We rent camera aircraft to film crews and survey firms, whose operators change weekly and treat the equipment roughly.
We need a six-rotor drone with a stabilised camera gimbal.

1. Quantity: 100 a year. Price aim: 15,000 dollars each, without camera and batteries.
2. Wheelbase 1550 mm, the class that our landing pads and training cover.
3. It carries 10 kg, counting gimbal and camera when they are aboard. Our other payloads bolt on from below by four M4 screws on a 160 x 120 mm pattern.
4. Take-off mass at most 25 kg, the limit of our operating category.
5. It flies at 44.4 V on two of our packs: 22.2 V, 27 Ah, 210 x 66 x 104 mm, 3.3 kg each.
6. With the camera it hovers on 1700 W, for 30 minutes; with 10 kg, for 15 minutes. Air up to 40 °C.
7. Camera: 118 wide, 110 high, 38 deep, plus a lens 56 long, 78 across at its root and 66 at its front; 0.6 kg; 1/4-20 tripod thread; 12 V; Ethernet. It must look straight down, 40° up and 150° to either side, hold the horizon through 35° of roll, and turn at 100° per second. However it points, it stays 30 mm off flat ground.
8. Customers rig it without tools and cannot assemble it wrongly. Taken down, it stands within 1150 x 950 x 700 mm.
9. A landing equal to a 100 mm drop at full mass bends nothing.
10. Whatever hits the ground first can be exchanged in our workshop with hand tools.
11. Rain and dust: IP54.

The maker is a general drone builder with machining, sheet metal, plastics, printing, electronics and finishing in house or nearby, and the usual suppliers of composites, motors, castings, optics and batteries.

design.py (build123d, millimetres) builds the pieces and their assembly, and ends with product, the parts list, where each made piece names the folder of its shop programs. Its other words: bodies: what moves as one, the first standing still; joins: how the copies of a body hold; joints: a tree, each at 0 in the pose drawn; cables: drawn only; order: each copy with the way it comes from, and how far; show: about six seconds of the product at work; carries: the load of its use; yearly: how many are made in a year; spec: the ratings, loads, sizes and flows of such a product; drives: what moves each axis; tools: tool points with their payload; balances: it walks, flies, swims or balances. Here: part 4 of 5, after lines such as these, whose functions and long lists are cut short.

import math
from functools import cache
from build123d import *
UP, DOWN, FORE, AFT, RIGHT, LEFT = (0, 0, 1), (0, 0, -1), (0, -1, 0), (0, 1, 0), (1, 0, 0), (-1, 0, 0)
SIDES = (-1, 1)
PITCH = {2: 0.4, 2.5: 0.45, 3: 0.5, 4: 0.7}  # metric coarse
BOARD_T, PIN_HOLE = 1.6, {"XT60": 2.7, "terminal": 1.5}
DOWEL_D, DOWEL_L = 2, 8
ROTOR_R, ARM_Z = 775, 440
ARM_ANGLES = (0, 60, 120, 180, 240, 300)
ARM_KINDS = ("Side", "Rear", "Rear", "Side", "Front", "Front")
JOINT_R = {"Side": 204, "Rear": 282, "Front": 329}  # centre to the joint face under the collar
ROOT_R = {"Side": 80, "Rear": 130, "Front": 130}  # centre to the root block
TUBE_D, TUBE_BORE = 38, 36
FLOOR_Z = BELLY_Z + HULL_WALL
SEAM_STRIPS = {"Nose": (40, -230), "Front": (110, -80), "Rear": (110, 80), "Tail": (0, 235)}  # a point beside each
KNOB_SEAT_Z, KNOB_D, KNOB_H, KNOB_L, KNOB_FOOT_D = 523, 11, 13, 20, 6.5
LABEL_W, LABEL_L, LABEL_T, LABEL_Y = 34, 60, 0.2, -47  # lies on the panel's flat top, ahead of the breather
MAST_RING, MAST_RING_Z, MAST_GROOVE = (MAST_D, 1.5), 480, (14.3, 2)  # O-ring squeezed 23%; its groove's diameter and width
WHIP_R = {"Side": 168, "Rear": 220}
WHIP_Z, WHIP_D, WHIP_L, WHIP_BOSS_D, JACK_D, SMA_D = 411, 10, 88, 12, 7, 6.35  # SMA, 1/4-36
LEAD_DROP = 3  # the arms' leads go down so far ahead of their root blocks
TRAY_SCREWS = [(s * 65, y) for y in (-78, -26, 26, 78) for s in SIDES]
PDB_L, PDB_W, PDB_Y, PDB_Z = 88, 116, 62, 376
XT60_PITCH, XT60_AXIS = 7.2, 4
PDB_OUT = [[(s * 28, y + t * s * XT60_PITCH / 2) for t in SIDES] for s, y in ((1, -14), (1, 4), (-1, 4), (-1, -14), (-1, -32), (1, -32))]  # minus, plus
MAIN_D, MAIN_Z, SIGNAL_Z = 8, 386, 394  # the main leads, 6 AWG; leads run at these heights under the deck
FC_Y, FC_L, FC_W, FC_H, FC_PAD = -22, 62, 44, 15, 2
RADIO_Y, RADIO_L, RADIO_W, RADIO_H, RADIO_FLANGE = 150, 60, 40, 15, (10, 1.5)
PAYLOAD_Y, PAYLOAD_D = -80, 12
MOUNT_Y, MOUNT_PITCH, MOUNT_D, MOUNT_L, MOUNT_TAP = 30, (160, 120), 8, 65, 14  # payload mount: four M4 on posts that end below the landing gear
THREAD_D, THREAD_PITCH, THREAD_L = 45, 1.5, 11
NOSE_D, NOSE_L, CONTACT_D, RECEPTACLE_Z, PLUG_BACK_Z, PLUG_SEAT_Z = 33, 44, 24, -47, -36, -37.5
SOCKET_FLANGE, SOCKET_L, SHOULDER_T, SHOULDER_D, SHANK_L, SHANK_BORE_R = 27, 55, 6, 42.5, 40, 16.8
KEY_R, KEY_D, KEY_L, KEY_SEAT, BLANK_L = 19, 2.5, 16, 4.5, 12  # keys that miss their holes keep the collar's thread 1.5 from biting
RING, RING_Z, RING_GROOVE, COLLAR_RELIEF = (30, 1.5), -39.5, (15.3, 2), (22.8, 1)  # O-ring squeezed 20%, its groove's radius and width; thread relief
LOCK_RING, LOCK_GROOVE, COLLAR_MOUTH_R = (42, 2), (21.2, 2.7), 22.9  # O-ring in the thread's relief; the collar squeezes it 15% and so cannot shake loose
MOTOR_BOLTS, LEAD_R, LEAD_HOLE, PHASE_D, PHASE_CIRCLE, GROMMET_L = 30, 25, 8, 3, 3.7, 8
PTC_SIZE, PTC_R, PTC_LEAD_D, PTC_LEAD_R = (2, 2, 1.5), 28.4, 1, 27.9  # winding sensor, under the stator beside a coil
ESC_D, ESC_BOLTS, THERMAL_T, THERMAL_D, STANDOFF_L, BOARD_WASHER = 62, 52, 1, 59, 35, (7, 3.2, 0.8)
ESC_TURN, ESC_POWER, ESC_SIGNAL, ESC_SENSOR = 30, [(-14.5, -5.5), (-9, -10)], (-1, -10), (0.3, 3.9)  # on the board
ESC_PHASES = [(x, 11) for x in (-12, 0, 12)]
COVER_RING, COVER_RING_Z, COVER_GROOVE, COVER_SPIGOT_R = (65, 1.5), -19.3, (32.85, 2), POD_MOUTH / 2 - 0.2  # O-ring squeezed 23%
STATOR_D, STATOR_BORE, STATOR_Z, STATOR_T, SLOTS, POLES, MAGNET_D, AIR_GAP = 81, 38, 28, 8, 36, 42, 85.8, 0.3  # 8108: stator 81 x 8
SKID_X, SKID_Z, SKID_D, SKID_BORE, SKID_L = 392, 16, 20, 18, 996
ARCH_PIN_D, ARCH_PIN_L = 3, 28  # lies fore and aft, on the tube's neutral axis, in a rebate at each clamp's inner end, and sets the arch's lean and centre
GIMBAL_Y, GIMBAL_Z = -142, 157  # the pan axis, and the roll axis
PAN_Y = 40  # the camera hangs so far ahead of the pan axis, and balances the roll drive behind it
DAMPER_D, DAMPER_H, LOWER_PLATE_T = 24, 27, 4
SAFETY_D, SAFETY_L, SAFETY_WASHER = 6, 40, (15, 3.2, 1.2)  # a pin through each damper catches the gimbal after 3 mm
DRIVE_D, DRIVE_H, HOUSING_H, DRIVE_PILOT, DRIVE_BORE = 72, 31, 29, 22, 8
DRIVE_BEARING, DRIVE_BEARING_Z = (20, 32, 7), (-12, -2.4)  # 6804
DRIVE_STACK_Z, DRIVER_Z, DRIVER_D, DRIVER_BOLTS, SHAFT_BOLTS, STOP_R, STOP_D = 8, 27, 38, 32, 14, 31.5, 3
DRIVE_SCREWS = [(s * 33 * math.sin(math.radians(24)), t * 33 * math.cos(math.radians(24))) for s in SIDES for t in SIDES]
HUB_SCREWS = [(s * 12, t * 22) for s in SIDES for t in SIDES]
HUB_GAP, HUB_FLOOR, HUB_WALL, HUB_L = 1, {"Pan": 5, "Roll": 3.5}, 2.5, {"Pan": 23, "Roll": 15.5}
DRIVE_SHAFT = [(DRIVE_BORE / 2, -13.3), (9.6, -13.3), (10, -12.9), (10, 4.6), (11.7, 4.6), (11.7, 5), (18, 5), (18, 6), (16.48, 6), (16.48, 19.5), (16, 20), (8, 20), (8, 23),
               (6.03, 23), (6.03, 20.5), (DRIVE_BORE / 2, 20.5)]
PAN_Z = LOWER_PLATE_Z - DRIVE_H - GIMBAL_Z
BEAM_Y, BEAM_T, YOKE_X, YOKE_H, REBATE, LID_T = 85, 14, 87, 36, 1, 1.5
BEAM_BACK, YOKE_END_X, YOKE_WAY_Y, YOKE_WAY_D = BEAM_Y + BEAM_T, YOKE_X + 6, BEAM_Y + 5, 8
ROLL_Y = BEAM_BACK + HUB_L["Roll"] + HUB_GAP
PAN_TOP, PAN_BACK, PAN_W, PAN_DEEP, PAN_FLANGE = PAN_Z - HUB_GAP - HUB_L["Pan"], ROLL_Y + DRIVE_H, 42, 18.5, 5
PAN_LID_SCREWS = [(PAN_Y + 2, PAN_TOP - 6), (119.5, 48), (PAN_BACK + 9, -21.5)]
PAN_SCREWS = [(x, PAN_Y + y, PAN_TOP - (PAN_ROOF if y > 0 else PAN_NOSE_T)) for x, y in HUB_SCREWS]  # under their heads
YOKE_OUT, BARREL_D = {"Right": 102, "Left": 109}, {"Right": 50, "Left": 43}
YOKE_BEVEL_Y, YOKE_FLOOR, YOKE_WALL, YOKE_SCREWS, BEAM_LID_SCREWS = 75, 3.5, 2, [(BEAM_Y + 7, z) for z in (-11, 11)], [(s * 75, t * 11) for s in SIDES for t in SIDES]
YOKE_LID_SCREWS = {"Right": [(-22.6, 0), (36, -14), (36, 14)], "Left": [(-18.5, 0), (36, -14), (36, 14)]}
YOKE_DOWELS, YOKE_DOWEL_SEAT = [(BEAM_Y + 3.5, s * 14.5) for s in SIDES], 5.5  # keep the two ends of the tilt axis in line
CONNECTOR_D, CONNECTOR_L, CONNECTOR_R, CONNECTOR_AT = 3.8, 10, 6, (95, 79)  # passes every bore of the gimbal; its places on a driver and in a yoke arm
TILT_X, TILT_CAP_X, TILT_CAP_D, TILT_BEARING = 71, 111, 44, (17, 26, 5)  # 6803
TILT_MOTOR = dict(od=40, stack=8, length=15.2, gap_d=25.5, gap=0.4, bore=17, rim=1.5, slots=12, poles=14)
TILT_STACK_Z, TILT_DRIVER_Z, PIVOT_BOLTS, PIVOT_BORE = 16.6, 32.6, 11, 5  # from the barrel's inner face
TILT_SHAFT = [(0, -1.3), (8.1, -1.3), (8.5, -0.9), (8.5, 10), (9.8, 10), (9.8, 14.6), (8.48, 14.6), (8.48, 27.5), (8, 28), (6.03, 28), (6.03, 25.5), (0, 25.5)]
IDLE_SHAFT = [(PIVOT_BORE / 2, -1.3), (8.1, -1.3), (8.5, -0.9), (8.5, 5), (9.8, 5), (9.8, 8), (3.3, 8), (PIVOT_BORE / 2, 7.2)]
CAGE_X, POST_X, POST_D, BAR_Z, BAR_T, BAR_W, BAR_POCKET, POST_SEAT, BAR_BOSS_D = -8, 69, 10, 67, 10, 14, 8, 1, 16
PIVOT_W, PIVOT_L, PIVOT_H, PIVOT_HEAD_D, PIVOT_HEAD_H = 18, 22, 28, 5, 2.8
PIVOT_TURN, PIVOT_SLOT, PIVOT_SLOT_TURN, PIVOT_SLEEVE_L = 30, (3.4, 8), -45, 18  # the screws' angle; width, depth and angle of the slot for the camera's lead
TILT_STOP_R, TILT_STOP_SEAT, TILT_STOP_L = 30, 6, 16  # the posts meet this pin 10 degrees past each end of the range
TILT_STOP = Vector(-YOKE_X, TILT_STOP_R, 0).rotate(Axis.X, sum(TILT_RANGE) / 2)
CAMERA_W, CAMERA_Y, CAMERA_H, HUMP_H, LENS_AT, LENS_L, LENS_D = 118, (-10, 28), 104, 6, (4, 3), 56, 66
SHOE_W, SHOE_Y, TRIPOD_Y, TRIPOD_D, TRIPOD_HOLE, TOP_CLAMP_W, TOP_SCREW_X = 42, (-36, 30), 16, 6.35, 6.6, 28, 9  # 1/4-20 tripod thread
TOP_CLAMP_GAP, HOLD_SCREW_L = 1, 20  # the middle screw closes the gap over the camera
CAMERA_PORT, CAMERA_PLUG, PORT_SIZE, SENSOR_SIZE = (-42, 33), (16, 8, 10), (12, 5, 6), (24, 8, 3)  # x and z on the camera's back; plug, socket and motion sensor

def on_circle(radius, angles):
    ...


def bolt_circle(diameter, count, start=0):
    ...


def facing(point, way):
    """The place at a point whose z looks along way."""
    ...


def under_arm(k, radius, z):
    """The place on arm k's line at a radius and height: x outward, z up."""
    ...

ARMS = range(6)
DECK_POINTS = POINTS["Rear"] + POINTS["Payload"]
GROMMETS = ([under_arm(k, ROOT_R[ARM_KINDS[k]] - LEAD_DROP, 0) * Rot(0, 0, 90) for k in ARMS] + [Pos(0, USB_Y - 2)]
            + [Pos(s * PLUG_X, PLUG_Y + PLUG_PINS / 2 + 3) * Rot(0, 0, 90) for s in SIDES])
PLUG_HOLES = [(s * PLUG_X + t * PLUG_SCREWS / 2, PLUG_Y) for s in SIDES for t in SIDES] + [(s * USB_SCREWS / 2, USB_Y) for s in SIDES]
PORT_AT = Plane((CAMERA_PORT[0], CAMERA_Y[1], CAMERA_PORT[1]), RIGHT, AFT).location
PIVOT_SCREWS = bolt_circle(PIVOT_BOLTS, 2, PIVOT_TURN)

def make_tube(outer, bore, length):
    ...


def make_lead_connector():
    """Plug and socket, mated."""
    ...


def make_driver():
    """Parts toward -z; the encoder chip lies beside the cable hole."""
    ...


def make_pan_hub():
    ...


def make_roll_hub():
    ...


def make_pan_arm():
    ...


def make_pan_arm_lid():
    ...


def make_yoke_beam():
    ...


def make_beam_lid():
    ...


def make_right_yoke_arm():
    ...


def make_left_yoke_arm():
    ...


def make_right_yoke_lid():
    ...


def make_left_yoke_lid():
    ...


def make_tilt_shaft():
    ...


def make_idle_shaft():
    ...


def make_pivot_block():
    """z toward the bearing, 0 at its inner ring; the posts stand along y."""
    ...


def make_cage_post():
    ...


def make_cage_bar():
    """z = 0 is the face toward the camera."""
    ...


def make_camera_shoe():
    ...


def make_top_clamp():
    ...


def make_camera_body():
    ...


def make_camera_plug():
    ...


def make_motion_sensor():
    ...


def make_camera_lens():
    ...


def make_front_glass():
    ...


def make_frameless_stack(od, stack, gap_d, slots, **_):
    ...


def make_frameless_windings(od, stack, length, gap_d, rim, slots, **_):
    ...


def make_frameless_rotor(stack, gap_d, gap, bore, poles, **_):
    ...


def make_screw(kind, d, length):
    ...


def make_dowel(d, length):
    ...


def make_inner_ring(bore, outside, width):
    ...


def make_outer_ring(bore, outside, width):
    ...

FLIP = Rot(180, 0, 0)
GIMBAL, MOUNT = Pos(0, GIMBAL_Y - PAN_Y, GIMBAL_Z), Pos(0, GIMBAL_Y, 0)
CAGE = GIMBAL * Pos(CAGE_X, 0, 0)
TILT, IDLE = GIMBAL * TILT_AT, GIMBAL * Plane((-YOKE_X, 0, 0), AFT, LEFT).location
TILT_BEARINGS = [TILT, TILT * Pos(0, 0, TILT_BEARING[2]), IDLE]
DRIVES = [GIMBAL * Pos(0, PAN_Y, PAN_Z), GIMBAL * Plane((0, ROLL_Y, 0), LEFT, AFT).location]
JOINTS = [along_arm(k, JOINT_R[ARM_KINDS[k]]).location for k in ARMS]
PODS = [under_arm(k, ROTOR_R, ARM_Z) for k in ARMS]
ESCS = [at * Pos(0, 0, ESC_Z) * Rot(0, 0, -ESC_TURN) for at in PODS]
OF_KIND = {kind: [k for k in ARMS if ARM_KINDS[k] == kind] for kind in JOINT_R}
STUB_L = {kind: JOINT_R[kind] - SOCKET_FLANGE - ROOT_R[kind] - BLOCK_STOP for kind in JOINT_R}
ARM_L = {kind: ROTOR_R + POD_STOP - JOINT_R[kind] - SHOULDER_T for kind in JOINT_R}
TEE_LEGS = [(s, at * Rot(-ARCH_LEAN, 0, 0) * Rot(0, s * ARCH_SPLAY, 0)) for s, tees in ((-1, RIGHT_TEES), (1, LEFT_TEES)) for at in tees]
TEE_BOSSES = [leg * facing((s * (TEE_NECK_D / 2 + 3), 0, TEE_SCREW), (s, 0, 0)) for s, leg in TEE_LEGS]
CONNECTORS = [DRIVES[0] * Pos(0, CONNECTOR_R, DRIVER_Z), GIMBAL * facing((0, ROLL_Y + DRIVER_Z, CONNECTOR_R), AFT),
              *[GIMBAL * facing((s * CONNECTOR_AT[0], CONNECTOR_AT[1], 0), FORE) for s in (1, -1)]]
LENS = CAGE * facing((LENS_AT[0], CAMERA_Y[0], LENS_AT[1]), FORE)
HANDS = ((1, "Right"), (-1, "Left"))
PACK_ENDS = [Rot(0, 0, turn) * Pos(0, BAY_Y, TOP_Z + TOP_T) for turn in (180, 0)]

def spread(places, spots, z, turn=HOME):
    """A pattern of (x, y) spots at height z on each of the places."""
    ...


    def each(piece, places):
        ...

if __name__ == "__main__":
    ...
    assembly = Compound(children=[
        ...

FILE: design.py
        *each(make_outer_ring(*DRIVE_BEARING), [at * Pos(0, 0, z) for at in DRIVES for z in DRIVE_BEARING_Z]),  # Drive bearing outer ring
        *each(make_inner_ring(*DRIVE_BEARING), [at * Pos(0, 0, z) for at in DRIVES for z in DRIVE_BEARING_Z]),  # Drive bearing inner ring
        *each(make_tube(12, 8, 3), [*spread(DRIVES, [(0, 0)], DRIVE_SHAFT[-1][1]), TILT * Pos(0, 0, TILT_SHAFT[-1][1])]),  # Encoder magnet
        *each(make_driver(), [*spread(DRIVES, [(0, 0)], DRIVER_Z), TILT * Pos(0, 0, TILT_DRIVER_Z)]),  # Gimbal driver
        *each(make_screw("ISO7045", 2, 5), spread(DRIVES, bolt_circle(DRIVER_BOLTS, 3), DRIVER_Z - BOARD_T, FLIP)),  # Driver screw

        *each(make_screw("TAPPING", 2.2, 6.5), spread([TILT], bolt_circle(DRIVER_BOLTS, 3), TILT_DRIVER_Z - BOARD_T, FLIP)),  # Tilt driver screw
        *each(make_screw("ISO4762", 3, 14), spread(DRIVES[:1], DRIVE_SCREWS, DRIVE_H + LOWER_PLATE_T) + spread(DRIVES[1:], DRIVE_SCREWS, DRIVE_H + PAN_FLANGE)),  # Drive screw
        *each(make_screw("ISO4762", 2.5, 10), spread(DRIVES, bolt_circle(SHAFT_BOLTS, 4, 45), DRIVE_BEARING_Z[0] - 4.5, FLIP)),  # Shaft screw
        *each(make_tube(DRIVE_BORE, DRIVE_BORE - 1, 38), spread(DRIVES, [(0, 0)], DRIVE_SHAFT[-1][1] - 38)),  # Shaft sleeve
        DRIVES[0] * make_pan_hub(),  # Pan hub-1
        DRIVES[1] * make_roll_hub(),  # Roll hub-1
        *each(make_screw("ISO7380", 3, 10), [GIMBAL * Pos(spot) * FLIP for spot in PAN_SCREWS]),  # Pan arm screw
        *each(make_screw("ISO7380", 3, 8), spread(DRIVES[1:], [(y, x) for x, y in HUB_SCREWS], HUB_FLOOR["Roll"] - HUB_GAP - HUB_L["Roll"])),  # Hub screw
        *each(make_lead_connector(), CONNECTORS),  # Lead connector
        GIMBAL * make_pan_arm(),  # Pan arm-1
        GIMBAL * Plane.YZ.offset(PAN_W / 2 - LID_T).location * make_pan_arm_lid(),  # Pan arm lid-1
        GIMBAL * make_yoke_beam(),  # Yoke beam-1
        *each(make_dowel(DOWEL_D, DOWEL_L), [GIMBAL * facing((s * (YOKE_X + REBATE - YOKE_DOWEL_SEAT), y, z), (s, 0, 0)) for s, _ in HANDS for y, z in YOKE_DOWELS]),  # Yoke dowel
        GIMBAL * Plane.XZ.offset(-BEAM_Y).location * make_beam_lid(),  # Beam lid-1
        GIMBAL * make_right_yoke_arm(),  # Right yoke arm-1
        GIMBAL * make_left_yoke_arm(),  # Left yoke arm-1
        *each(make_tube(YOKE_WAY_D, YOKE_WAY_D - 1, 4), [GIMBAL * facing((s * (YOKE_X + REBATE - 0.5), YOKE_WAY_Y, 0), (s, 0, 0)) for s, _ in HANDS]),  # Yoke sleeve
        GIMBAL * facing(TILT_STOP, RIGHT) * Pos(0, 0, -TILT_STOP_SEAT) * make_dowel(STOP_D, TILT_STOP_L),  # Tilt stop pin-1
        GIMBAL * make_right_yoke_lid(),  # Right yoke lid-1
        GIMBAL * make_left_yoke_lid(),  # Left yoke lid-1
        *each(make_screw("ISO7380", 3, 8), [GIMBAL * facing((s * (YOKE_X + YOKE_FLOOR), y, z), (s, 0, 0)) for s, _ in HANDS for y, z in YOKE_SCREWS]),  # Yoke screw
        *each(make_screw("ISO7045", 2, 5), [GIMBAL * facing((PAN_W / 2, y, z), RIGHT) for y, z in PAN_LID_SCREWS]
              + [GIMBAL * facing((x, BEAM_Y - LID_T, z), FORE) for x, z in BEAM_LID_SCREWS]
              + [GIMBAL * facing((s * (YOKE_OUT[hand] + LID_T), y, z), (s, 0, 0)) for s, hand in HANDS for y, z in YOKE_LID_SCREWS[hand]]),  # Lid screw
        TILT * Pos(0, 0, TILT_STACK_Z) * make_frameless_stack(**TILT_MOTOR),  # Tilt stator-1
        TILT * Pos(0, 0, TILT_STACK_Z) * make_frameless_windings(**TILT_MOTOR),  # Tilt windings-1
        TILT * Pos(0, 0, TILT_STACK_Z) * make_frameless_rotor(**TILT_MOTOR),  # Tilt rotor-1
        *each(make_outer_ring(*TILT_BEARING), TILT_BEARINGS),  # Tilt bearing outer ring
        *each(make_inner_ring(*TILT_BEARING), TILT_BEARINGS),  # Tilt bearing inner ring
        TILT * make_tilt_shaft(),  # Tilt shaft-1
        IDLE * make_idle_shaft(),  # Idle shaft-1
        *each(make_pivot_block(), [TILT, IDLE]),  # Pivot block
        IDLE * Pos(0, 0, IDLE_SHAFT[-2][1] - PIVOT_SLEEVE_L) * make_tube(PIVOT_BORE, PIVOT_BORE - 1, PIVOT_SLEEVE_L),  # Pivot sleeve-1
        *each(make_screw("ISO4762", 2.5, 20), spread([TILT, IDLE], PIVOT_SCREWS, PIVOT_HEAD_H - 1 - PIVOT_W, FLIP)),  # Pivot screw
        *each(make_cage_post(), [CAGE * facing((s * POST_X, 0, t * PIVOT_H / 2), (0, 0, t)) for t in (1, -1) for s in SIDES]),  # Cage post
        *each(make_cage_bar(), [CAGE * Pos(0, 0, BAR_Z), CAGE * FLIP * Pos(0, 0, BAR_Z)]),  # Cage bar
        *each(make_screw("ISO4762", 4, 70), spread([CAGE, CAGE * FLIP], [(s * POST_X, 0) for s in SIDES], BAR_Z + BAR_T)),  # Post screw
        CAGE * make_camera_shoe(),  # Camera shoe-1
        CAGE * make_top_clamp(),  # Top clamp-1
        *each(make_screw("ISO4762", 3, 16), spread([CAGE, CAGE * FLIP], [(s * TOP_SCREW_X, 0) for s in SIDES], BAR_Z + BAR_T)),  # Cage screw
        CAGE * Pos(0, 0, CAMERA_H / 2 + HUMP_H + HOLD_SCREW_L) * make_screw("ISO4762", 4, HOLD_SCREW_L),  # Hold-down screw-1
        CAGE * Pos(CAMERA_PORT[0], 0, BAR_Z + BAR_POCKET) * make_motion_sensor(),  # Motion sensor-1
        CAGE * make_camera_body(),  # Camera body-1
        CAGE * PORT_AT * make_camera_plug(),  # Camera plug-1
        LENS * make_camera_lens(),  # Camera lens-1
        LENS * make_front_glass(),  # Front glass-1
        CAGE * Pos(0, TRIPOD_Y, -CAMERA_H / 2 - 5) * FLIP * make_screw("UNC", TRIPOD_D, 9.5),  # Camera screw-1
    ])


# ================================================================ product
def names(piece, first, last=None):
    return [f"{piece}-{n}" for n in range(first, (last or first) + 1)]


def share(piece, k, count=1):
    """The copies of a piece that belong to arm or drive k."""
    return names(piece, k * count + 1, (k + 1) * count)


def one(*pieces, k=0):
    return [f"{piece}-{k + 1}" for piece in pieces]


def tube_of(kind, k):
    return f"{ARM_KINDS[k]} {kind} tube-{OF_KIND[ARM_KINDS[k]].index(k) + 1}"


def propeller_of(k):
    return f"Propeller {'CW' if k % 2 else 'CCW'}-{k // 2 + 1}"


def bearing(which, n):
    return [f"{which} bearing outer ring-{n}", f"{which} bearing inner ring-{n}"]


def point(at, x=0, y=0, z=0):
    return (at * Pos(x, y, z)).position


def way(at, x=0, y=0, z=1):
    return [round(v, 6) for v in point(at, x, y, z) - at.position]


def made(name, material, finish, **more):
    return {name: {"folder": name.lower().replace(" ", "_"), "material": material, "finish": finish, **more}}


def unit(name, bought, material, finish, grams, **more):
    return {name: {"bought": bought, "material": material, "finish": finish, "grams": grams, **more}}


def standard(bought, *pieces, finish="blackened steel"):
    return {name: {"bought": bought, "finish": finish} for name in pieces}


def thread(male, d, start, end, pitch=None, x=0, y=0):
    return {"male": male, "d": d, "pitch": pitch or PITCH[d], "from": [x, y, start], "to": [x, y, end]}


def carbon_tube(name, outer, bore, length, more=""):
    grams = round(math.pi / 4 * (outer**2 - bore**2) * length * 0.00155)
    return unit(name, f"carbon fibre tube {outer} x {bore} x {length}, roll-wrapped twill{more}", "carbon fibre", CARBON, grams)


ALU, ALU_HARD, NYLON, FILLED = "aluminium 6061-T6", "aluminium 7075-T6", "PA12", "PA6-GF30"
GLOSS, MATT, CARBON, ANODISED, RED = "#222224 paint", "#1e1e1f plastic", "#18181a plastic", "black anodised", "#e02020 plastic"
OUTRUNNER = "frameless outrunner motor 8108, 115 KV, 50 V, 21 A continuous, 30 A peak, 36 slots, 42 poles"
TORQUE_60, TORQUE_40 = "frameless torque motor 60 x 10, bore 33, 0.5 N m", "frameless torque motor 40 x 8, bore 17, 0.1 N m"

PIECES = {}
for entry in (
    *[made(name, "PC-ABS", GLOSS) for name in ("Lower shell", "Upper shell")],
    *[made(name, FILLED, GLOSS) for name in ("Pod top", "Pod bottom")],
    *[made(name, NYLON, GLOSS) for name in ("Canopy", "Mast foot", "Antenna base", "Antenna lid", "Right gear saddle", "Left gear saddle", "Whip boss")],
    *[made(name, NYLON, MATT) for name in ("Lamp bracket", "Right tee", "Left tee", "Right yoke lid", "Left yoke lid", "Stub ring", "Board carrier", "Knob boss", "Lamp seat", "Pack stop",
                                           *[f"{where} seam strip" for where in SEAM_STRIPS])],
    *[made(name, "resin", RED) for name in ("Strip lens", "Pod lens")],
    made("Oval lens", "resin", "#640c0c plastic"),
    *[made(name, "foam", "black foam") for name in ("Canopy gasket", "Battery pad", "Stop pad", "Controller pad", "Foot sleeve")],
    *[made(name, "FR4", "green") for name in ("Distribution board", "Speed controller", "Lamp board")],
    *[made(name, ALU, ANODISED) for name in (
        "Mast post", "Deck", "Top frame", "Battery tray", "Root block", "Front hardpoint", "Rear hardpoint", "Payload hardpoint", "Arm spigot", "Motor plate", "Pod cover", "Motor base", "Motor bell",
        "Clamp half", "Gear plate", "Upper damping plate", "Lower damping plate", "Drive housing", "Driver ring", "Pan hub", "Roll hub", "Pan arm", "Yoke beam", "Right yoke arm",
        "Left yoke arm", "Pan arm lid", "Beam lid", "Pivot block", "Cage post", "Cage bar", "Camera shoe", "Top clamp")],
    *[made(name, ALU_HARD, "aluminium") for name in ("Drive shaft", "Tilt shaft", "Idle shaft")],
    made("Leg arch", ALU_HARD, ANODISED),  # in a drop of 100 mm at 24.9 kg it sees 360 to 450 MPa if nothing else gives, and yields at 500
    made("Arm socket", ALU, ANODISED, threads=[thread(True, THREAD_D, 0, -THREAD_L, THREAD_PITCH)]),
    made("Collar", FILLED, MATT, threads=[thread(False, THREAD_D, 1 - THREAD_L, COLLAR_RELIEF[1], THREAD_PITCH)]),
    made("Motor shaft", "stainless steel 420", "stainless steel"),
    made("Propeller cap", ALU, "aluminium"),
    made("End plug", "PA6", MATT),
    made("Thermal pad", "silicone", "grey silicone"),
    made("Driver seal", "silicone", "black rubber"),
    *[made(name, ALU_HARD, "aluminium") for name in ("Bearing spacer", "Motor spacer")],
    *[carbon_tube(f"{kind} stub tube", TUBE_D, TUBE_BORE, STUB_L[kind]) for kind in JOINT_R],
    *[carbon_tube(f"{kind} arm tube", TUBE_D, TUBE_BORE, ARM_L[kind], ", cut and drilled") for kind in JOINT_R],
    carbon_tube("Skid", SKID_D, SKID_BORE, SKID_L),
    *[unit(f"Propeller {hand}", f"carbon propeller 28 x 8.4 inch, {hand}", "carbon fibre", "#58585b paint", 85) for hand in ("CCW", "CW")],
    unit("Motor stator", OUTRUNNER, "laminated silicon steel", "steel", 80),
    unit("Motor windings", OUTRUNNER, "copper", "copper", 42),
    unit("Motor magnet ring", OUTRUNNER, "steel ring with neodymium magnets", "nickel", 41),
    unit("Drive stator", TORQUE_60, "laminated silicon steel", "steel", 68),
    unit("Drive windings", TORQUE_60, "copper, potted", "copper", 70),
    unit("Drive rotor", TORQUE_60, "steel ring with neodymium magnets", "nickel", 54),
    unit("Tilt stator", TORQUE_40, "laminated silicon steel", "steel", 30),
    unit("Tilt windings", TORQUE_40, "copper, potted", "copper", 30),
    unit("Tilt rotor", TORQUE_40, "steel ring with neodymium magnets", "nickel", 22),
    unit("Encoder magnet", "ring magnet 12 x 8 x 3, magnetised across, neodymium", "neodymium", "nickel", 1.4),
    unit("Gimbal driver", "gimbal motor driver board 60 V 4 A with off-axis magnetic encoder, CAN, conformally coated", "FR4", "green", 7),
    unit("Motion sensor", "potted gyro and accelerometer module 12 V 0.3 W, CAN", "FR4", MATT, 1.5),
    unit("Camera plug", "latching angle plug, 12 pins, 2 A", "PA6", MATT, 3),
    unit("Battery", "smart lithium polymer battery 6S 22.2 V 27 Ah with protection board that reports each cell and its thermistor by isolated CAN and never cuts off in flight, lifting loop",
         "lithium polymer", "#30343a plastic", 3300),
    unit("Battery strap", "hook-and-loop battery strap, band 20 x 560", "fabric", "black fabric", 10, flexible=True),
    unit("Battery socket", "battery panel socket, keyed, 2 poles 180 A + 4 signal pins", "PA6", "black plastic", 28),
    unit("Battery plug", "anti-spark battery plug, keyed, 2 poles 180 A + 4 signal pins", "PA6", "black plastic", 30),
    unit("Service socket", "USB-C panel socket with lead, 5 V", "PA6", MATT, 3),
    unit("Lead connector", "nano circular connector 3.8 x 10, plug and socket, 8 pins, 2 A", "brass", "nickel", 0.5),
    unit("Arm receptacle", "blind-mate connector socket, keyed, floating contacts, 2 x 40 A + 3 signal", "PA6", MATT, 8),
    unit("Arm plug", "blind-mate connector plug, keyed, 2 x 40 A + 3 signal", "PA6", MATT, 8),
    unit("Payload socket", "push-pull panel socket 12 mm, 12 pins, 5 A", "brass", "nickel", 8),
    unit("Payload plug", "push-pull angle plug 12 mm, 12 pins, 5 A", "brass", MATT, 12),
    unit("Flight controller", "flight controller 5 V 3 W with two supply inputs, two CAN ports, gyros and barometer, cased", "ABS", "#404448 plastic", 60),
    unit("Radio", "video and data radio module 12 V 6 W, Ethernet, four antenna ports", "aluminium", "aluminium", 70),
    unit("Satellite receiver", "GNSS receiver module 5 V with patch antenna and compass", "FR4", "green", 22),
    unit("Whip jack", "SMA bulkhead jack", "brass", "brass", 2, threads=[thread(True, SMA_D, -1.5, -8, 0.706)]),
    unit("Whip antenna", "whip antenna 2.4 GHz, SMA", "TPE", "#2a2a2c plastic", 9, threads=[thread(False, SMA_D, 0, -7.5, 0.706)]),
    unit("Breather", "pressure equalising membrane vent 33, IP67", "PA6", "#0c0c0c plastic", 2),
    unit("Warning label", f"printed polyester label {LABEL_L} x {LABEL_W}, self-adhesive, for outdoors: NOBODY UNDER THE AIRCRAFT OR ITS PATH", "polyester", "#f0c020 plastic", 0.6),
    unit("Camera body", "zoom camera 6 MP, 12 V 8 W", "magnesium", "#262628 paint", 400, threads=[thread(False, TRIPOD_D, -CAMERA_H / 2, 6 - CAMERA_H / 2, 1.27, y=TRIPOD_Y)]),
    unit("Camera lens", "zoom camera 6 MP, 12 V 8 W", "aluminium", MATT, 170),
    unit("Front glass", "zoom camera 6 MP, 12 V 8 W", "glass", "#101820 paint", 10),
    unit("Camera screw", "tripod screw 1/4-20 x 9.5", "stainless steel 304", "stainless steel", 4, threads=[thread(True, TRIPOD_D, 0, -9.5, 1.27)]),
    unit("Damper", "hollow silicone vibration damper 24 x 27, necks 12", "silicone", "#2a2a2c rubber", 10),
    unit("Safety pin", f"round spacer {SAFETY_D} x {SAFETY_L}, M3 at both ends, aluminium", "aluminium", "aluminium", 2.7, threads=[thread(False, 3, 0, 10), thread(False, 3, SAFETY_L, SAFETY_L - 10)]),
    unit("Payload post", f"round spacer {MOUNT_D} x {MOUNT_L}, M4 at both ends, aluminium", "aluminium", ANODISED, 8, threads=[thread(False, 4, 0, -MOUNT_TAP), thread(False, 4, -MOUNT_L, MOUNT_TAP - MOUNT_L)]),
    unit("Deck grommet", "rubber slot grommet for a 22 x 12 hole, 18 x 8, 2.5 mm panel", "rubber EPDM", "black rubber", 1.3),
    unit("Lead clip", "nylon P-clip 8 mm, 10 wide, M4, black", "PA6", "black plastic", 0.75, flexible=True),
    unit("Winding sensor", "PTC winding thermistor 130 C, DIN 44081, with twin lead", "ceramic", "white plastic", 0.02),
    unit("Wave washer", "wave spring washer for bearing 6201, 31.6 x 26.4 x 0.4, 50 N", "spring steel", "blackened spring steel", 0.74, flexible=True),
    unit("Arch pin", f"slotted spring pin ISO 8752 {ARCH_PIN_D} x {ARCH_PIN_L}, stainless steel", "stainless spring steel 301", "stainless steel", 1),
    unit("Board washer", "spacer washer 3.2 x 7 x 0.8, stainless steel", "stainless steel 304", "stainless steel", 0.2),
    unit("Damper washer", "large washer 3.2 x 15 x 1.2", "stainless steel 304", "blackened steel", 1.5),
    unit("Lead sleeve", "silicone sealing grommet 8 x 8 for three 3 mm leads and one of 1 mm", "silicone", "grey silicone", 0.3),
    *[unit(name, f"silicone cable sleeve {size}", "silicone", "grey silicone", 0.3)
      for name, size in (("Shaft sleeve", "8 x 7 x 38"), ("Yoke sleeve", "8 x 7 x 4"), ("Pivot sleeve", f"5 x 4 x {PIVOT_SLEEVE_L}"))],
    *[unit(name, "blind rivet 3.2 x 6, dome, stainless steel, grip 0.5 to 3", "stainless steel 304", "blackened steel", 0.6, set=True) for name in ("Spigot rivet", "Pod rivet")],
    unit("Canopy knob", f"knurled thumb screw M3 x {KNOB_L}, head {KNOB_D} x {KNOB_H}", "aluminium", ANODISED, 3, threads=[thread(True, 3, 0, -KNOB_L)]),
    unit("Tee screw", "knurled thumb screw M3 x 10, head 9 x 8", "stainless steel 303", "blackened steel", 3, threads=[thread(True, 3, 0, -10)]),
    unit("Pod standoff", "male-female hexagon standoff M3 x 35 + 5, aluminium", "aluminium", "aluminium", 1.6,
         threads=[thread(True, 3, 0, -5), thread(False, 3, STANDOFF_L, STANDOFF_L - 8)]),
    unit("Motor shim", "shim ring 10 x 13 x 0.5", "spring steel", "steel", 0.2),
    unit("Motor circlip", "shaft circlip DIN 471 10 x 1, groove 9.6 x 1.1", "spring steel", "blackened spring steel", 0.4),
    *[unit(name, f"hardened dowel pin {STOP_D} m6 x {length}, steel, ISO 8734", "hardened steel, 60 HRC", "ground steel", grams)
      for name, length, grams in (("Stop pin", 10, 0.55), ("Tilt stop pin", TILT_STOP_L, 0.89))],
    *[standard(f"ORING {bore}x{cord}", name, finish="black rubber") for name, (bore, cord) in (("Arm seal", RING), ("Collar ring", LOCK_RING), ("Mast seal", MAST_RING), ("Cover seal", COVER_RING))],
    standard("NYLON M3", "Knob washer", finish="black plastic"),
    standard("ISO7089 M3", "Clip washer", finish="stainless steel"),
    standard("BEARING 6800", "Motor bearing outer ring", "Motor bearing inner ring", finish="steel"),
    standard("BEARING 6804", "Drive bearing outer ring", "Drive bearing inner ring", finish="steel"),
    standard("BEARING 6803", "Tilt bearing outer ring", "Tilt bearing inner ring", finish="steel"),
    standard("INSERT M3x6", "Canopy insert", "Clip insert", finish="brass"),
    standard("INSERT M3x4", "Mast insert", "Board insert", "Tee insert", "Skid insert", finish="brass"),
    standard("CLINCH M3", "Tray nut", "Radio nut", finish="zinc steel"),
    standard("CLINCH M4", "Gear nut", finish="zinc steel"),
    standard(f"ISO2338 {KEY_D}x{KEY_L}", "Arm key", finish="steel"),
    standard(f"ISO2338 {KEY_D}x{BLANK_L}", "Key blank", finish="steel"),
    standard(f"ISO2338 {DOWEL_D}x{DOWEL_L}", "Socket dowel", "Yoke dowel", finish="steel"),
    standard("ISO4026 M3x12", "Mast screw"),
    standard("TAPPING 2.2x9.5", "Lamp screw"),
    standard("TAPPING 2.2x6.5", "Tilt driver screw"),
    standard("ISO7045 M2x5", "Driver screw", "Lid screw"),
    standard("ISO7380 M2.5x5", "Socket screw"),
    standard("ISO10642 M3x8", "Tray screw"),
    standard("ISO7380 M3x6", "Stop screw", "Board screw", "Radio screw"),
    standard("ISO7380 M3x8", "Hub screw", "Yoke screw", "Damper screw", "Clip screw"),
    standard("ISO7380 M3x10", "Cover screw", "Pan arm screw"),
    standard("ISO7380 M3x20", "Propeller screw", finish="stainless steel"),
    standard("ISO7380 M4x8", "Deck screw"),
    standard("ISO7380 M4x10", "Frame screw", "Motor screw"),
    standard("ISO7380 M4x12", "Payload post screw"),
    standard("ISO7380 M4x35", "Clamp screw"),
    standard("ISO4762 M2.5x10", "Shaft screw"),
    standard("ISO4762 M2.5x20", "Pivot screw"),
    standard("ISO4762 M3x10", "Skid screw"),
    standard("ISO4762 M3x14", "Drive screw"),
    standard("ISO4762 M3x16", "Cage screw"),
    standard(f"ISO4762 M4x{HOLD_SCREW_L}", "Hold-down screw"),
    standard("ISO4762 M4x45", "Payload screw"),
    standard("ISO4762 M4x65", "Rear clamp screw"),
    standard("ISO4762 M4x70", "Post screw"),
):
    PIECES.update(entry)


def drive_output(k):
    return (one("Drive shaft", "Drive rotor", "Encoder magnet", "Shaft sleeve", "Bearing spacer", k=k) + share("Drive bearing inner ring", k, 2)
            + share("Shaft screw", k, 4) + names(("Pan arm screw", "Hub screw")[k], 1, 4))


BODIES = {
    "frame": ["Lower shell-1"],
    **{f"rotor {k + 1}": one("Motor bell", "Motor magnet ring", "Motor shaft", "Motor spacer", "Motor shim", "Motor circlip", "Propeller cap", k=k) + [propeller_of(k)]
       + share("Motor bearing inner ring", k, 2) + share("Propeller screw", k, 4) for k in ARMS},
    "pan link": drive_output(0) + one("Pan hub", "Pan arm", "Pan arm lid") + names("Lid screw", 1, 3)
    + one("Drive housing", "Driver ring", "Stop pin", "Drive stator", "Drive windings", "Gimbal driver", "Lead connector", "Wave washer", k=1)
    + share("Drive bearing outer ring", 1, 2) + share("Driver screw", 1, 3) + share("Drive screw", 1, 4),
    "yoke": drive_output(1) + one("Roll hub", "Yoke beam", "Beam lid", "Right yoke arm", "Left yoke arm", "Right yoke lid", "Left yoke lid", "Tilt stator", "Tilt windings", "Tilt stop pin")
    + names("Yoke screw", 1, 4) + names("Yoke sleeve", 1, 2) + names("Lid screw", 4, 13) + names("Tilt bearing outer ring", 1, 3) + ["Gimbal driver-3"] + names("Tilt driver screw", 1, 3)
    + names("Yoke dowel", 1, 4) + names("Lead connector", 3, 4),
    "cage": one("Tilt shaft", "Idle shaft", "Tilt rotor", "Camera shoe", "Top clamp", "Camera body", "Camera lens", "Front glass", "Camera screw", "Pivot sleeve") + ["Encoder magnet-3"]
    + names("Tilt bearing inner ring", 1, 3) + names("Pivot block", 1, 2) + names("Pivot screw", 1, 4) + names("Cage post", 1, 4) + names("Cage bar", 1, 2)
    + names("Post screw", 1, 4) + names("Cage screw", 1, 4) + one("Hold-down screw", "Motion sensor", "Camera plug"),
}


def joined(how, host, *copies):
    return [[copy, host, how] for copy in copies]


def pairs(how, copies, hosts):
    return [[copy, host, how] for copy, host in zip(copies, hosts)]


def arm_joins(k):
    block, socket, dowel, receptacle, spigot, plug, top, bottom, plate, cover, lens, base, stator, bell, magnets, shaft = one(
        "Root block", "Arm socket", "Socket dowel", "Arm receptacle", "Arm spigot", "Arm plug", "Pod top", "Pod bottom", "Motor plate", "Pod cover", "Pod lens", "Motor base", "Motor stator",
        "Motor bell", "Motor magnet ring", "Motor shaft", k=k)
    tube = tube_of("arm", k)
    return (joined("glue", tube_of("stub", k), block, f"Stub ring-{k + 1}", socket) + joined("glue", f"Stub ring-{k + 1}", *SHELLS) + joined("glue", socket, receptacle, *share("Key blank", k, 2)) + joined("press", socket, dowel)
            + joined("glue", spigot, plug, tube) + joined("press", spigot, *share("Arm key", k, 2)) + joined("glue", top, tube, bottom, plate) + joined("glue", bottom, tube)
            + joined("stake", spigot, f"Spigot rivet-{k + 1}") + joined("stake", tube, *share("Pod rivet", k, 2))
            + joined("glue", cover, lens) + joined("glue", stator, base, f"Winding sensor-{k + 1}")
            + joined("press", base, f"Lead sleeve-{k + 1}", *share("Motor bearing outer ring", k, 2)) + joined("glue", bell, magnets)
            + joined("press", shaft, bell, *share("Motor bearing inner ring", k, 2)))


def drive_joins(k):
    housing, shaft, stator, rotor, magnet, pin = one("Drive housing", "Drive shaft", "Drive stator", "Drive rotor", "Encoder magnet", "Stop pin", k=k)
    return (joined("glue", housing, stator) + joined("press", housing, pin, f"Drive bearing outer ring-{2 * k + 2}") + joined("glue", shaft, rotor, magnet)
            + joined("press", shaft, f"Shaft sleeve-{k + 1}", *share("Drive bearing inner ring", k, 2)))


TEES = names("Right tee", 1, 2) + names("Left tee", 1, 2)
SHELLS, SADDLES = one("Lower shell", "Upper shell"), one("Left gear saddle", "Right gear saddle")
STRIPS = [copy for where in SEAM_STRIPS for copy in names(f"{where} seam strip", 1, 1 if where == "Tail" else 2)]
PILLARS = names("Rear hardpoint", 1, 4) + names("Payload hardpoint", 1, 2)
GROMMET_COPIES, POSTS = names("Deck grommet", 1, len(GROMMETS)), names("Payload post", 1, 4)
JOINS = (
    joined("glue", "Upper shell-1", "Lower shell-1", "Strip lens-1", "Lamp bracket-1", "Mast foot-1", "Lamp seat-1", *names("Knob boss", 1, 4), *STRIPS)
    + joined("glue", "Lower shell-1", "Payload socket-1", "Board carrier-1", *STRIPS, *SADDLES, *PILLARS, *names("Whip boss", 1, 4))
    + [join for n, saddle in enumerate(SADDLES) for join in joined("glue", saddle, f"Front stub tube-{n + 1}", *share("Front hardpoint", n, 2))]
    + pairs("glue", names("Whip jack", 1, 4), names("Whip boss", 1, 4))
    + joined("glue", "Canopy-1", "Oval lens-1", "Breather-1", "Warning label-1")
    + joined("glue", "Antenna base-1", "Antenna lid-1", "Satellite receiver-1", *names("Mast post", 1, 2))
    # the foam pieces stick by their adhesive backing
    + joined("glue", "Upper shell-1", "Canopy gasket-1") + joined("glue", "Controller pad-1", "Lower shell-1", "Flight controller-1")
    + joined("glue", "Battery tray-1", *names("Battery pad", 1, 2)) + pairs("glue", names("Stop pad", 1, 2), names("Pack stop", 1, 2))
    # inserts are melted in and hold by their knurls; clinch nuts hold by the metal that flows under their serrations
    + pairs("press", names("Canopy insert", 1, 4), names("Knob boss", 1, 4)) + joined("press", "Board carrier-1", *names("Board insert", 1, 4), *names("Clip insert", 1, 2))
    + joined("press", "Mast foot-1", *names("Mast insert", 1, 2)) + pairs("press", names("Tee insert", 1, 4) + names("Skid insert", 1, 4), 2 * TEES)
    + joined("press", "Deck-1", *names("Tray nut", 1, len(TRAY_SCREWS)), *names("Radio nut", 1, 2), *names("Gear nut", 1, len(DECK_POINTS)))
    + joined("press", "Leg arch-1", *names("Arch pin", 1, 2)) + joined("press", "Leg arch-2", *names("Arch pin", 3, 4)) + joined("press", "Yoke beam-1", *names("Yoke dowel", 1, 4))
    + joined("snap", "Deck-1", *GROMMET_COPIES) + joined("glue", "Driver ring-1", "Driver seal-1")
    + [[damper, held, "press"] for k, damper in enumerate(names("Damper", 1, 4)) for held in ("Upper damping plate-1", "Lower damping plate-1", f"Safety pin-{k + 1}")]
    # the straps are drawn tight through a buckle and close by hook and loop
    + [[strap, held, "tie"] for strap in names("Battery strap", 1, 2) for held in ("Battery tray-1", "Battery-1", "Battery-2")]
    # plugs come off by hand: the batteries' hold by their sprung contacts, the payload's and the camera's by a latch
    + [[f"Battery plug-{n}", f"Battery socket-{n}", "press"] for n in (1, 2)] + joined("press", "Payload socket-1", "Payload plug-1") + joined("press", "Camera body-1", "Camera plug-1")
    + joined("clamp", "Skid-1", "Left tee-1", "Right tee-2") + joined("glue", "Skid-1", *names("Foot sleeve", 1, 2), *names("End plug", 1, 2))
    + joined("clamp", "Skid-2", "Right tee-1", "Left tee-2") + joined("glue", "Skid-2", *names("Foot sleeve", 3, 4), *names("End plug", 3, 4))
    # journals (j5), silicone sleeves and the dampers' necks are drawn size on size; bearings also get retaining compound
    + [join for k in ARMS for join in arm_joins(k)] + drive_joins(0) + drive_joins(1) + [[f"Lead connector-{n}", f"Gimbal driver-{n}", "solder"] for n in (1, 2)]
    + joined("press", "Right yoke arm-1", "Yoke sleeve-1", *names("Tilt bearing outer ring", 1, 2))
    + joined("press", "Left yoke arm-1", "Yoke sleeve-2", "Tilt bearing outer ring-3", "Tilt stop pin-1")
    + joined("press", "Tilt shaft-1", *names("Tilt bearing inner ring", 1, 2)) + joined("press", "Idle shaft-1", "Tilt bearing inner ring-3", "Pivot sleeve-1")
    + joined("glue", "Right yoke arm-1", "Tilt stator-1") + joined("glue", "Tilt shaft-1", "Tilt rotor-1", "Encoder magnet-3") + joined("glue", "Cage bar-1", "Motion sensor-1")
)


def put(copies, source=None, travel=40, **more):
    step = {"put": [copies] if isinstance(copies, str) else copies, **more}
    return {**step, "from": list(source), "travel": travel} if source else step


def built(name, source, travel, *steps):
    """A group that is built aside, then brought in."""
    return [{"group": name, "steps": list(steps)}, put("@" + name, source, travel)]


def back(direction):
    return [-v for v in direction]


def arm_steps(k):
    out, n = way(JOINTS[k]), k + 1
    rotor = built(f"bell {n}", UP, 50, put(f"Motor bell-{n}"), put(f"Motor magnet ring-{n}", DOWN), put(f"Motor shaft-{n}", UP, 50))
    motor = built(f"motor {n}", UP, 40, put(f"Motor base-{n}"), put(bearing("Motor", 2 * n - 1), DOWN), put(f"Motor spacer-{n}", UP), put(bearing("Motor", 2 * n), UP),
                  *built(f"stator {n}", UP, 40, put(one("Motor stator", "Motor windings", k=k)), put(f"Winding sensor-{n}", DOWN)), put(f"Motor shim-{n}", UP), *rotor,
                  put(f"Motor circlip-{n}", in_place="opened"))
    spigot = built(f"spigot {n}", back(out), 60, put(f"Arm spigot-{n}"), put(share("Arm key", k, 2), back(out), 60), put(f"Arm seal-{n}", back(out)), put(f"Arm plug-{n}", back(out)))
    cover = built(f"cover {n}", DOWN, 40, put(f"Pod cover-{n}"), put(f"Cover seal-{n}", UP), put(f"Pod lens-{n}", DOWN), put(f"Thermal pad-{n}", UP), put(share("Board washer", k, 3), UP),
                  put(f"Speed controller-{n}", UP))
    return built(f"arm {n}", out, 90, put(tube_of("arm", k)), put(f"Collar-{n}", back(out)), *spigot, put(f"Spigot rivet-{n}", DOWN, 20), put(f"Pod top-{n}", UP), put(f"Motor plate-{n}", DOWN, 60), *motor,
                 put(share("Motor screw", k, 4), DOWN, 60), put(f"Lead sleeve-{n}", DOWN, 60), put(share("Pod standoff", k, 3), DOWN, 60), put(f"Pod bottom-{n}", DOWN),
                 put(share("Pod rivet", k, 2), DOWN, 20), *cover, put(share("Cover screw", k, 3), DOWN))


def socket_steps(k):
    out, n = way(JOINTS[k]), k + 1
    return built(f"socket {n}", out, 50, put(f"Arm socket-{n}"), put(f"Socket dowel-{n}", back(out)), put(share("Key blank", k, 2), out), put(f"Collar ring-{n}", out),
                 put(f"Arm receptacle-{n}", out, 70))


def drive_steps(k, name, source):
    top, n = way(DRIVES[k]), k + 1
    shaft = built(name + " shaft", top, 60, put(f"Drive shaft-{n}"), put(f"Drive rotor-{n}", top), put(f"Encoder magnet-{n}", top))
    driver = built(name + " driver", top, 30, put(f"Driver ring-{n}"), put(f"Gimbal driver-{n}", back(top)), put(share("Driver screw", k, 3), back(top)),
                   put(f"Lead connector-{n}", top))
    return built(name + " drive", source, 60, put(f"Drive housing-{n}"), put(f"Wave washer-{n}", back(top)), put(bearing("Drive", 2 * n - 1), back(top)), put(f"Bearing spacer-{n}", top, 50),
                 put(bearing("Drive", 2 * n), top, 50), put(f"Stop pin-{n}", back(top)), put(one("Drive stator", "Drive windings", k=k), top), *shaft, *driver)


def skid_steps(n):
    return [put(f"Skid-{n}", FORE, SKID_L), put(f"Foot sleeve-{2 * n - 1}", FORE, 200), put(f"Foot sleeve-{2 * n}", AFT, 200),
            put(f"End plug-{2 * n - 1}", FORE), put(f"End plug-{2 * n}", AFT)]


def tee_steps(k):
    inward = way(TEE_BOSSES[k])
    return [*built(f"tee {k + 1}", back(way(TEE_LEGS[k][1])), 50, put(TEES[k]), put(f"Tee insert-{k + 1}", inward, 20), put(f"Skid insert-{k + 1}", DOWN, 20), put(f"Skid screw-{k + 1}", UP, 20)),
            put(f"Tee screw-{k + 1}", inward, 20)]


# Every screw that goes into metal and is not turned by hand is set with thread locker, and cables are laid as their ways close
ORDER = [
    put("Deck-1"), put(names("Tray nut", 1, len(TRAY_SCREWS)) + names("Radio nut", 1, 2), DOWN), put(names("Gear nut", 1, len(DECK_POINTS)), UP), put(GROMMET_COPIES, UP, 20),
    put(POSTS, DOWN), put(names("Payload post screw", 1, 4), UP), put(names("Root block", 1, 6), UP),
    put(names("Deck screw", 1, 12), DOWN), put("Radio-1", UP), put(names("Radio screw", 1, 2), UP), put("Top frame-1", UP), put(names("Frame screw", 1, 12), UP),
    put(names("Battery socket", 1, 2) + ["Service socket-1"], UP), put(names("Socket screw", 1, len(PLUG_HOLES)), UP),
    *[step for k in ARMS for step in (put(tube_of("stub", k), way(JOINTS[k])), put(f"Stub ring-{k + 1}", way(JOINTS[k])))],
    *built("belly", DOWN, 110, put("Lower shell-1"), put(SADDLES, UP, 60), put(STRIPS, UP), put(names("Whip boss", 1, 4), DOWN), put(names("Whip jack", 1, 4), DOWN), put("Payload socket-1", UP, 90),
           *built("carrier", UP, 80, put("Board carrier-1"), put(names("Board insert", 1, 4) + names("Clip insert", 1, 2), UP), put("Distribution board-1", UP), put(names("Board screw", 1, 4), UP),
                  put(names("Lead clip", 1, 2), UP), put(names("Clip washer", 1, 2), UP), put(names("Clip screw", 1, 2), UP)),
           put("Controller pad-1", UP, 80), put("Flight controller-1", UP, 80)),
    put(names("Front hardpoint", 1, 4) + PILLARS, DOWN, 50),
    *built("back", UP, 80, put("Upper shell-1"), *[step for n in range(1, 5) for step in built(f"knob boss {n}", DOWN, 80, put(f"Knob boss-{n}"), put(f"Canopy insert-{n}", UP))],
           put("Lamp seat-1", DOWN, 80), put("Mast foot-1", DOWN, 70), put(names("Mast insert", 1, 2), AFT),
           put("Strip lens-1", DOWN, 80), *built("nose lamp", DOWN, 80, put("Lamp bracket-1"), put("Lamp board-1", AFT), put(names("Lamp screw", 1, 2), AFT)),
           put("Lamp board-2", UP), put(names("Lamp screw", 3, 4), UP)),
    *[step for k in ARMS for step in socket_steps(k)],
    put("Battery tray-1", UP, 130), put(names("Tray screw", 1, len(TRAY_SCREWS)), UP, 130), put(names("Battery pad", 1, 2), UP, 130),
    *[step for n in (1, 2) for step in built(f"stop {n}", UP, 70, put(f"Pack stop-{n}"), put(f"Stop pad-{n}", way(PACK_ENDS[n - 1], 0, -1, 0)))], put(names("Stop screw", 1, 4), UP, 70),
    put("Canopy gasket-1", UP),
    # the landing gear is stacked with the hull on its back, each piece on its pilots and pins
    *built("upper plate", DOWN, 40, put("Upper damping plate-1"), put(names("Damper", 1, 4), DOWN), put(names("Safety pin", 1, 4), UP, 45), put(names("Damper washer", 1, 4), UP),
           put(names("Damper screw", 1, 4), UP)),
    put(names("Payload screw", 1, 2), DOWN, 60), put("Gear plate-1", DOWN),
    put(names("Clamp half", 1, 4), DOWN), *[step for n in (1, 2) for step in built(f"arch {n}", DOWN, 60, put(f"Leg arch-{n}"), put(share("Arch pin", n - 1, 2), FORE))],
    put(names("Clamp half", 5, 8), DOWN), put(names("Clamp screw", 1, 4) + names("Rear clamp screw", 1, 4), DOWN, 80),

    *[step for k in range(4) for step in tee_steps(k)], *skid_steps(1), *skid_steps(2),
    *built(
        "gimbal", DOWN, 40, put("Lower damping plate-1"), *drive_steps(0, "pan", DOWN), put(names("Drive screw", 1, 4), UP), put("Driver seal-1", UP, 20),
        put("Pan hub-1", DOWN), put(names("Shaft screw", 1, 4), DOWN, 50), put("Shaft sleeve-1", DOWN, 80), put("Pan arm-1", DOWN), put(names("Pan arm screw", 1, 4), DOWN),
        *drive_steps(1, "roll", FORE), put(names("Drive screw", 5, 8), AFT),
        *built("beam", FORE, 40, put("Yoke beam-1"), put(names("Yoke dowel", 1, 2), RIGHT), put(names("Yoke dowel", 3, 4), LEFT), put("Roll hub-1", AFT), put(names("Hub screw", 1, 4), AFT)),
        put(names("Shaft screw", 5, 8), FORE), put("Shaft sleeve-2", FORE, 70),
        *built("right arm", RIGHT, 40, put("Right yoke arm-1"), put(bearing("Tilt", 2), LEFT), put(bearing("Tilt", 1), LEFT), put(one("Tilt stator", "Tilt windings"), RIGHT),
               *built("tilt shaft", RIGHT, 50, put("Tilt shaft-1"), put("Tilt rotor-1", RIGHT), put("Encoder magnet-3", RIGHT)),
               put("Pivot block-1", LEFT), put(names("Pivot screw", 1, 2), LEFT)),
        *built("left arm", LEFT, 40, put("Left yoke arm-1"), put("Tilt stop pin-1", RIGHT), put(bearing("Tilt", 3), RIGHT), put("Idle shaft-1", LEFT),
               put("Pivot block-2", RIGHT), put(names("Pivot screw", 3, 4), RIGHT), put("Pivot sleeve-1", LEFT, 50)),
        put(names("Yoke screw", 1, 2), RIGHT), put(names("Yoke screw", 3, 4), LEFT), put("Yoke sleeve-1", RIGHT), put("Yoke sleeve-2", LEFT),
        put("Lead connector-3", RIGHT), put("Lead connector-4", LEFT),
        put("Pan arm lid-1", RIGHT), put(names("Lid screw", 1, 3), RIGHT), put("Beam lid-1", FORE, 30), put(names("Lid screw", 4, 7), FORE, 30),
        *built("tilt lid", RIGHT, 30, put("Right yoke lid-1"), put("Gimbal driver-3", LEFT), put(names("Tilt driver screw", 1, 3), LEFT)), put(names("Lid screw", 8, 10), RIGHT),
        put("Left yoke lid-1", LEFT), put(names("Lid screw", 11, 13), LEFT),
        put(names("Cage post", 1, 2), UP, 20), put(names("Cage post", 3, 4), DOWN, 20),  # the cage comes last: its screws' play takes up the yoke's width
        *built("top bar", UP, 20, put("Cage bar-1"), put("Motion sensor-1", DOWN), put("Top clamp-1", DOWN), put(names("Cage screw", 1, 2), UP)), put(names("Post screw", 1, 2), UP, 70),
        *built("bottom bar", DOWN, 30, put("Cage bar-2"), put("Camera shoe-1", UP), put(names("Cage screw", 3, 4), DOWN)), put(names("Post screw", 3, 4), DOWN, 70),
        put(one("Camera body", "Camera lens", "Front glass"), FORE, 80), put("Camera screw-1", DOWN), put("Hold-down screw-1", UP, 25), put("Camera plug-1", AFT, 15)),
    put(names("Damper washer", 5, 8), DOWN, 20), put(names("Damper screw", 5, 8), DOWN, 20), put("Payload plug-1", path=[[0, 0, -30], [0, 400, 0]]),
    *[step for k in ARMS for step in arm_steps(k)],
    put(names("Mast seal", 1, 2), UP),
    *built("mast", UP, 40, put("Antenna base-1"), put(names("Mast post", 1, 2), DOWN), put("Satellite receiver-1", UP), put("Antenna lid-1", UP)), put(names("Mast screw", 1, 2), AFT),
    put(names("Whip antenna", 1, 4), DOWN, 15), put(names("Battery", 1), UP, 130), put(names("Battery", 2), UP, 130), put(names("Battery strap", 1, 2), in_place="threaded"),
    put(names("Battery plug", 1, 2), UP, 70),
    *built("canopy", UP, 50, put("Canopy-1"), put("Oval lens-1", UP), put("Breather-1", UP), put("Warning label-1", UP)), put(names("Knob washer", 1, 4), UP), put(names("Canopy knob", 1, 4), UP),
    put([propeller_of(k) for k in ARMS], UP), put(names("Propeller cap", 1, 6), UP), put(names("Propeller screw", 1, 24), UP),
]


def cable(d, colour, *corners, bodies=None, bend=0):
    """A cable along straight runs, bent round each corner at over three diameters, or at the radius bend."""
    spots, bodies = [Vector(*c) for c in corners], bodies or ["frame"] * len(corners)
    runs = [(b - a).normalized() for a, b in zip(spots, spots[1:])]
    through = [(bodies[0], spots[0], runs[0])]
    for body, spot, into, onward in zip(bodies[1:], spots[1:], runs, runs[1:]):
        reach = max(3.2 * d, bend) * math.tan(math.radians(into.get_angle(onward)) / 2)
        through += [(body, spot - into * reach, into), (body, spot + onward * reach, onward)] if reach > 0.01 else [(body, spot, into)]
    through.append((bodies[-1], spots[-1], runs[-1]))
    return {"d": d, "finish": f"{colour} rubber", "through": [[body, [round(v, 2) for v in spot], [round(v, 4) for v in heading]] for body, spot, heading in through]}


def loose_wires(diameters, colour, route):
    """Single wires side by side round a route of (body, corner), with no jacket, so that they twist freely."""
    spots, bodies = [Vector(*spot) for _, spot in route], [body for body, _ in route]
    runs, wires = [(b - a).normalized() for a, b in zip(spots, spots[1:])], []
    count, girth = len(diameters), sum(diameters)
    angles = [360 * (sum(diameters[:k]) + (d - diameters[0]) / 2) / girth for k, d in enumerate(diameters)]
    for d, (x, y) in zip(diameters, on_circle(1.1 * girth / count / 2 / math.sin(math.pi / count), angles)):
        aside = Plane((0, 0, 0), z_dir=runs[0]).from_local_coords((x, y, 0))
        corners = [spots[0] + aside]
        for spot, into, onward in zip(spots[1:], runs, runs[1:] + runs[-1:]):
            mitred = aside - into * (aside.dot(into + onward) / into.dot(into + onward))
            corners, aside = [*corners, spot + mitred], mitred - onward * mitred.dot(onward)
        wires.append(cable(d, colour, *corners, bodies=bodies, bend=WIRE_BEND))
    return wires


def at_height(spot, z):
    x, y, *_ = spot
    return (x, y, z)


def on_board(x, y):
    return (x, PDB_Y + y, PDB_Z + BOARD_T)


FC_TOP = FLOOR_Z + FC_PAD + FC_H
WIRE_BEND, FEP_D, COAX_D = 6, 0.6, 0.4  # fine-stranded FEP wire, 30 AWG; micro-coax, 42 AWG
DRIVE_WIRES, CAMERA_WIRES = [FEP_D] * 4, [FEP_D] * 2 + [COAX_D] * 6  # supply and CAN; supply, Ethernet and the motion sensor's CAN
PLUG_LEAD_Y = CAMERA_Y[1] + CAMERA_PLUG[2] / 2


def arm_cables(k):
    joint, pod, board, kind = JOINTS[k], PODS[k], ESCS[k], ARM_KINDS[k]
    drop = ROOT_R[kind] - JOINT_R[kind] - LEAD_DROP
    cables, low = [], PDB_Z + BOARD_T + XT60_AXIS
    for colour, across, (x, y), inlet in zip(("red", "black"), (4, -4), PDB_OUT[k][::-1], ESC_POWER):
        turn, pad = point(joint, 0, across, drop), point(board, *inlet, BOARD_T)
        cables.append(cable(3, colour, point(joint, 0, across, -SOCKET_L), turn, at_height(turn, low), (math.copysign(64 + across / 2, x), PDB_Y + y, low), (x, PDB_Y + y, low)))
        cables.append(cable(3, colour, point(joint, 0, across, PLUG_BACK_Z), at_height(pad, ARM_Z - 1), pad))
    turn, pad, port = point(joint, 7, 0, drop), point(board, *ESC_SIGNAL, BOARD_T), (math.cos(math.radians(ARM_ANGLES[k])) * 23, FC_Y + (-16 if kind == "Front" else 16))
    cables.append(cable(2, "white", point(joint, 7, 0, -SOCKET_L), turn, at_height(turn, SIGNAL_Z), at_height(port, SIGNAL_Z), at_height(port, FC_TOP)))
    cables.append(cable(2, "white", point(joint, 7, 0, PLUG_BACK_Z), point(pod, -60, -3, 7), at_height(pad, ARM_Z + 7), pad))
    for (x, y), phase in zip(bolt_circle(PHASE_CIRCLE, 3), ESC_PHASES[1:] + ESC_PHASES[:1]):
        pad = point(board, *phase, BOARD_T)
        cables.append(cable(PHASE_D, "black", point(pod, x - LEAD_R, y, STATOR_Z), point(pod, x - LEAD_R, y, 4), at_height(pad, ARM_Z + 4), pad))
    pad = point(board, *ESC_SENSOR, BOARD_T)
    return cables + [cable(PTC_LEAD_D, "white", point(pod, -PTC_LEAD_R, 0, STATOR_Z - PTC_SIZE[2]), point(pod, -PTC_LEAD_R, 0, 9), at_height(pad, ARM_Z + 9), pad)]


def feeder(k):
    """Coaxial lead from a whip, along the gap under the stub tube, to the radio."""
    kind, groove = ARM_KINDS[k], ARM_Z - TUBE_D / 2 - 0.8
    line = lambda radius, z: under_arm(k, radius, z).position
    side = math.copysign(1, line(1, 0).X)
    start = [line(WHIP_R[kind], WHIP_Z + 4), line(WHIP_R[kind], groove)]
    if kind == "Rear":
        return cable(1.1, "grey", *start, line(156, groove), (side * 55, RADIO_Y + 4, 412), (side * RADIO_L / 2, RADIO_Y + 4, 412))
    return cable(1.1, "grey", *start, line(101, groove), line(101, 408), (side * 74.5, 0, 408), (side * 74.5, 0, 392), (side * 20, 110, 392), (side * 20, 110, 410),
                 (side * 20, RADIO_Y - RADIO_W / 2, 410))


def gimbal_leads(wires, colour, dx, dy, reach):
    """From the payload plug, with slack between the damping plates, through as many hollow shafts as it needs, to its connector; the last two go on from there."""
    g = lambda x, y, z: point(GIMBAL, x, y, z)
    height, bow, down = FLOOR_Z - 19 + dy, 12 + dx, PAN_Y + dy
    routes = [[("frame", (dx, PAYLOAD_Y - 12, height)), ("frame", (dx, PAYLOAD_Y - 18, height)), ("frame", (bow, PAYLOAD_Y - 36, height)), ("frame", (dx, GIMBAL_Y + dy, height))]]
    if reach == "pan":
        routes[0].append(("frame", point(CONNECTORS[0], z=CONNECTOR_L)))
    else:
        run, strap = PAN_TOP - 10.7 + dy, PAN_BACK + 10.7 + dy
        routes[0] += [("frame", g(dx, down, PAN_Z + DRIVER_Z)), *[("pan link", g(dx, y, z)) for y, z in ((down, PAN_Z - 12), (down, PAN_TOP + 1.5 + dy), (PAN_Y + 13.7, run), (85 + dy, run), (strap, 44))]]
        if reach == "roll":
            routes[0] += [("pan link", g(dx, strap, CONNECTOR_R)), ("pan link", point(CONNECTORS[1], z=CONNECTOR_L))]
        else:
            s, (x, y) = (1 if reach == "tilt" else -1), CONNECTOR_AT
            routes[0] += [("pan link", g(dx, strap, 0)), ("pan link", g(dx, ROLL_Y + DRIVER_Z, 0)), ("yoke", g(dx, ROLL_Y - 12, 0)), ("yoke", g(dx, YOKE_WAY_Y, 0)),
                          ("yoke", g(s * x, YOKE_WAY_Y, 0)), ("yoke", g(s * x, y, 0))]
            routes.append([("yoke", g(s * x, y - CONNECTOR_L, 0)), ("yoke", g(s * x, 62, 0))])
            if reach == "tilt":
                routes[1] += [("yoke", g(99.8, 40, 0)), ("yoke", g(99.8, 18.5, 0))]
            else:
                flank, (port_x, port_z) = CAGE_X - CAMERA_W / 2 - 2.8, CAMERA_PORT
                routes[1] += [("yoke", g(-103.5, 42, 0)), ("yoke", g(-103.5, 0, 0)), ("cage", g(flank, 0, 0)), ("cage", g(flank, PLUG_LEAD_Y, port_z)),
                              ("cage", g(CAGE_X + port_x - CAMERA_PLUG[0] / 2, PLUG_LEAD_Y, port_z))]
    return [wire for route in routes for wire in loose_wires(wires, colour, route)]


def sensor_lead():
    """Branches off in the camera's plug."""
    (x, z), over = CAMERA_PORT, (CAMERA_H / 2 + BAR_Z) / 2
    spots = [(PLUG_LEAD_Y, z + CAMERA_PLUG[1] / 2), (PLUG_LEAD_Y, over), (0, over), (0, BAR_Z + BAR_POCKET - SENSOR_SIZE[2])]
    return cable(1.4, "black", *[point(CAGE, x, *spot) for spot in spots], bodies=["cage"] * len(spots))


def phase_leads(at, body, board_z, motor, stack_z):
    top, mid = stack_z + (motor["length"] + motor["stack"]) / 2, motor["gap_d"] / 2 + 2.5
    return [cable(1.2, "black", point(at, -16.5, y, board_z - BOARD_T), point(at, -mid, y, top), bodies=[body] * 2) for y in (-4.8, 4.8, 6.4)]
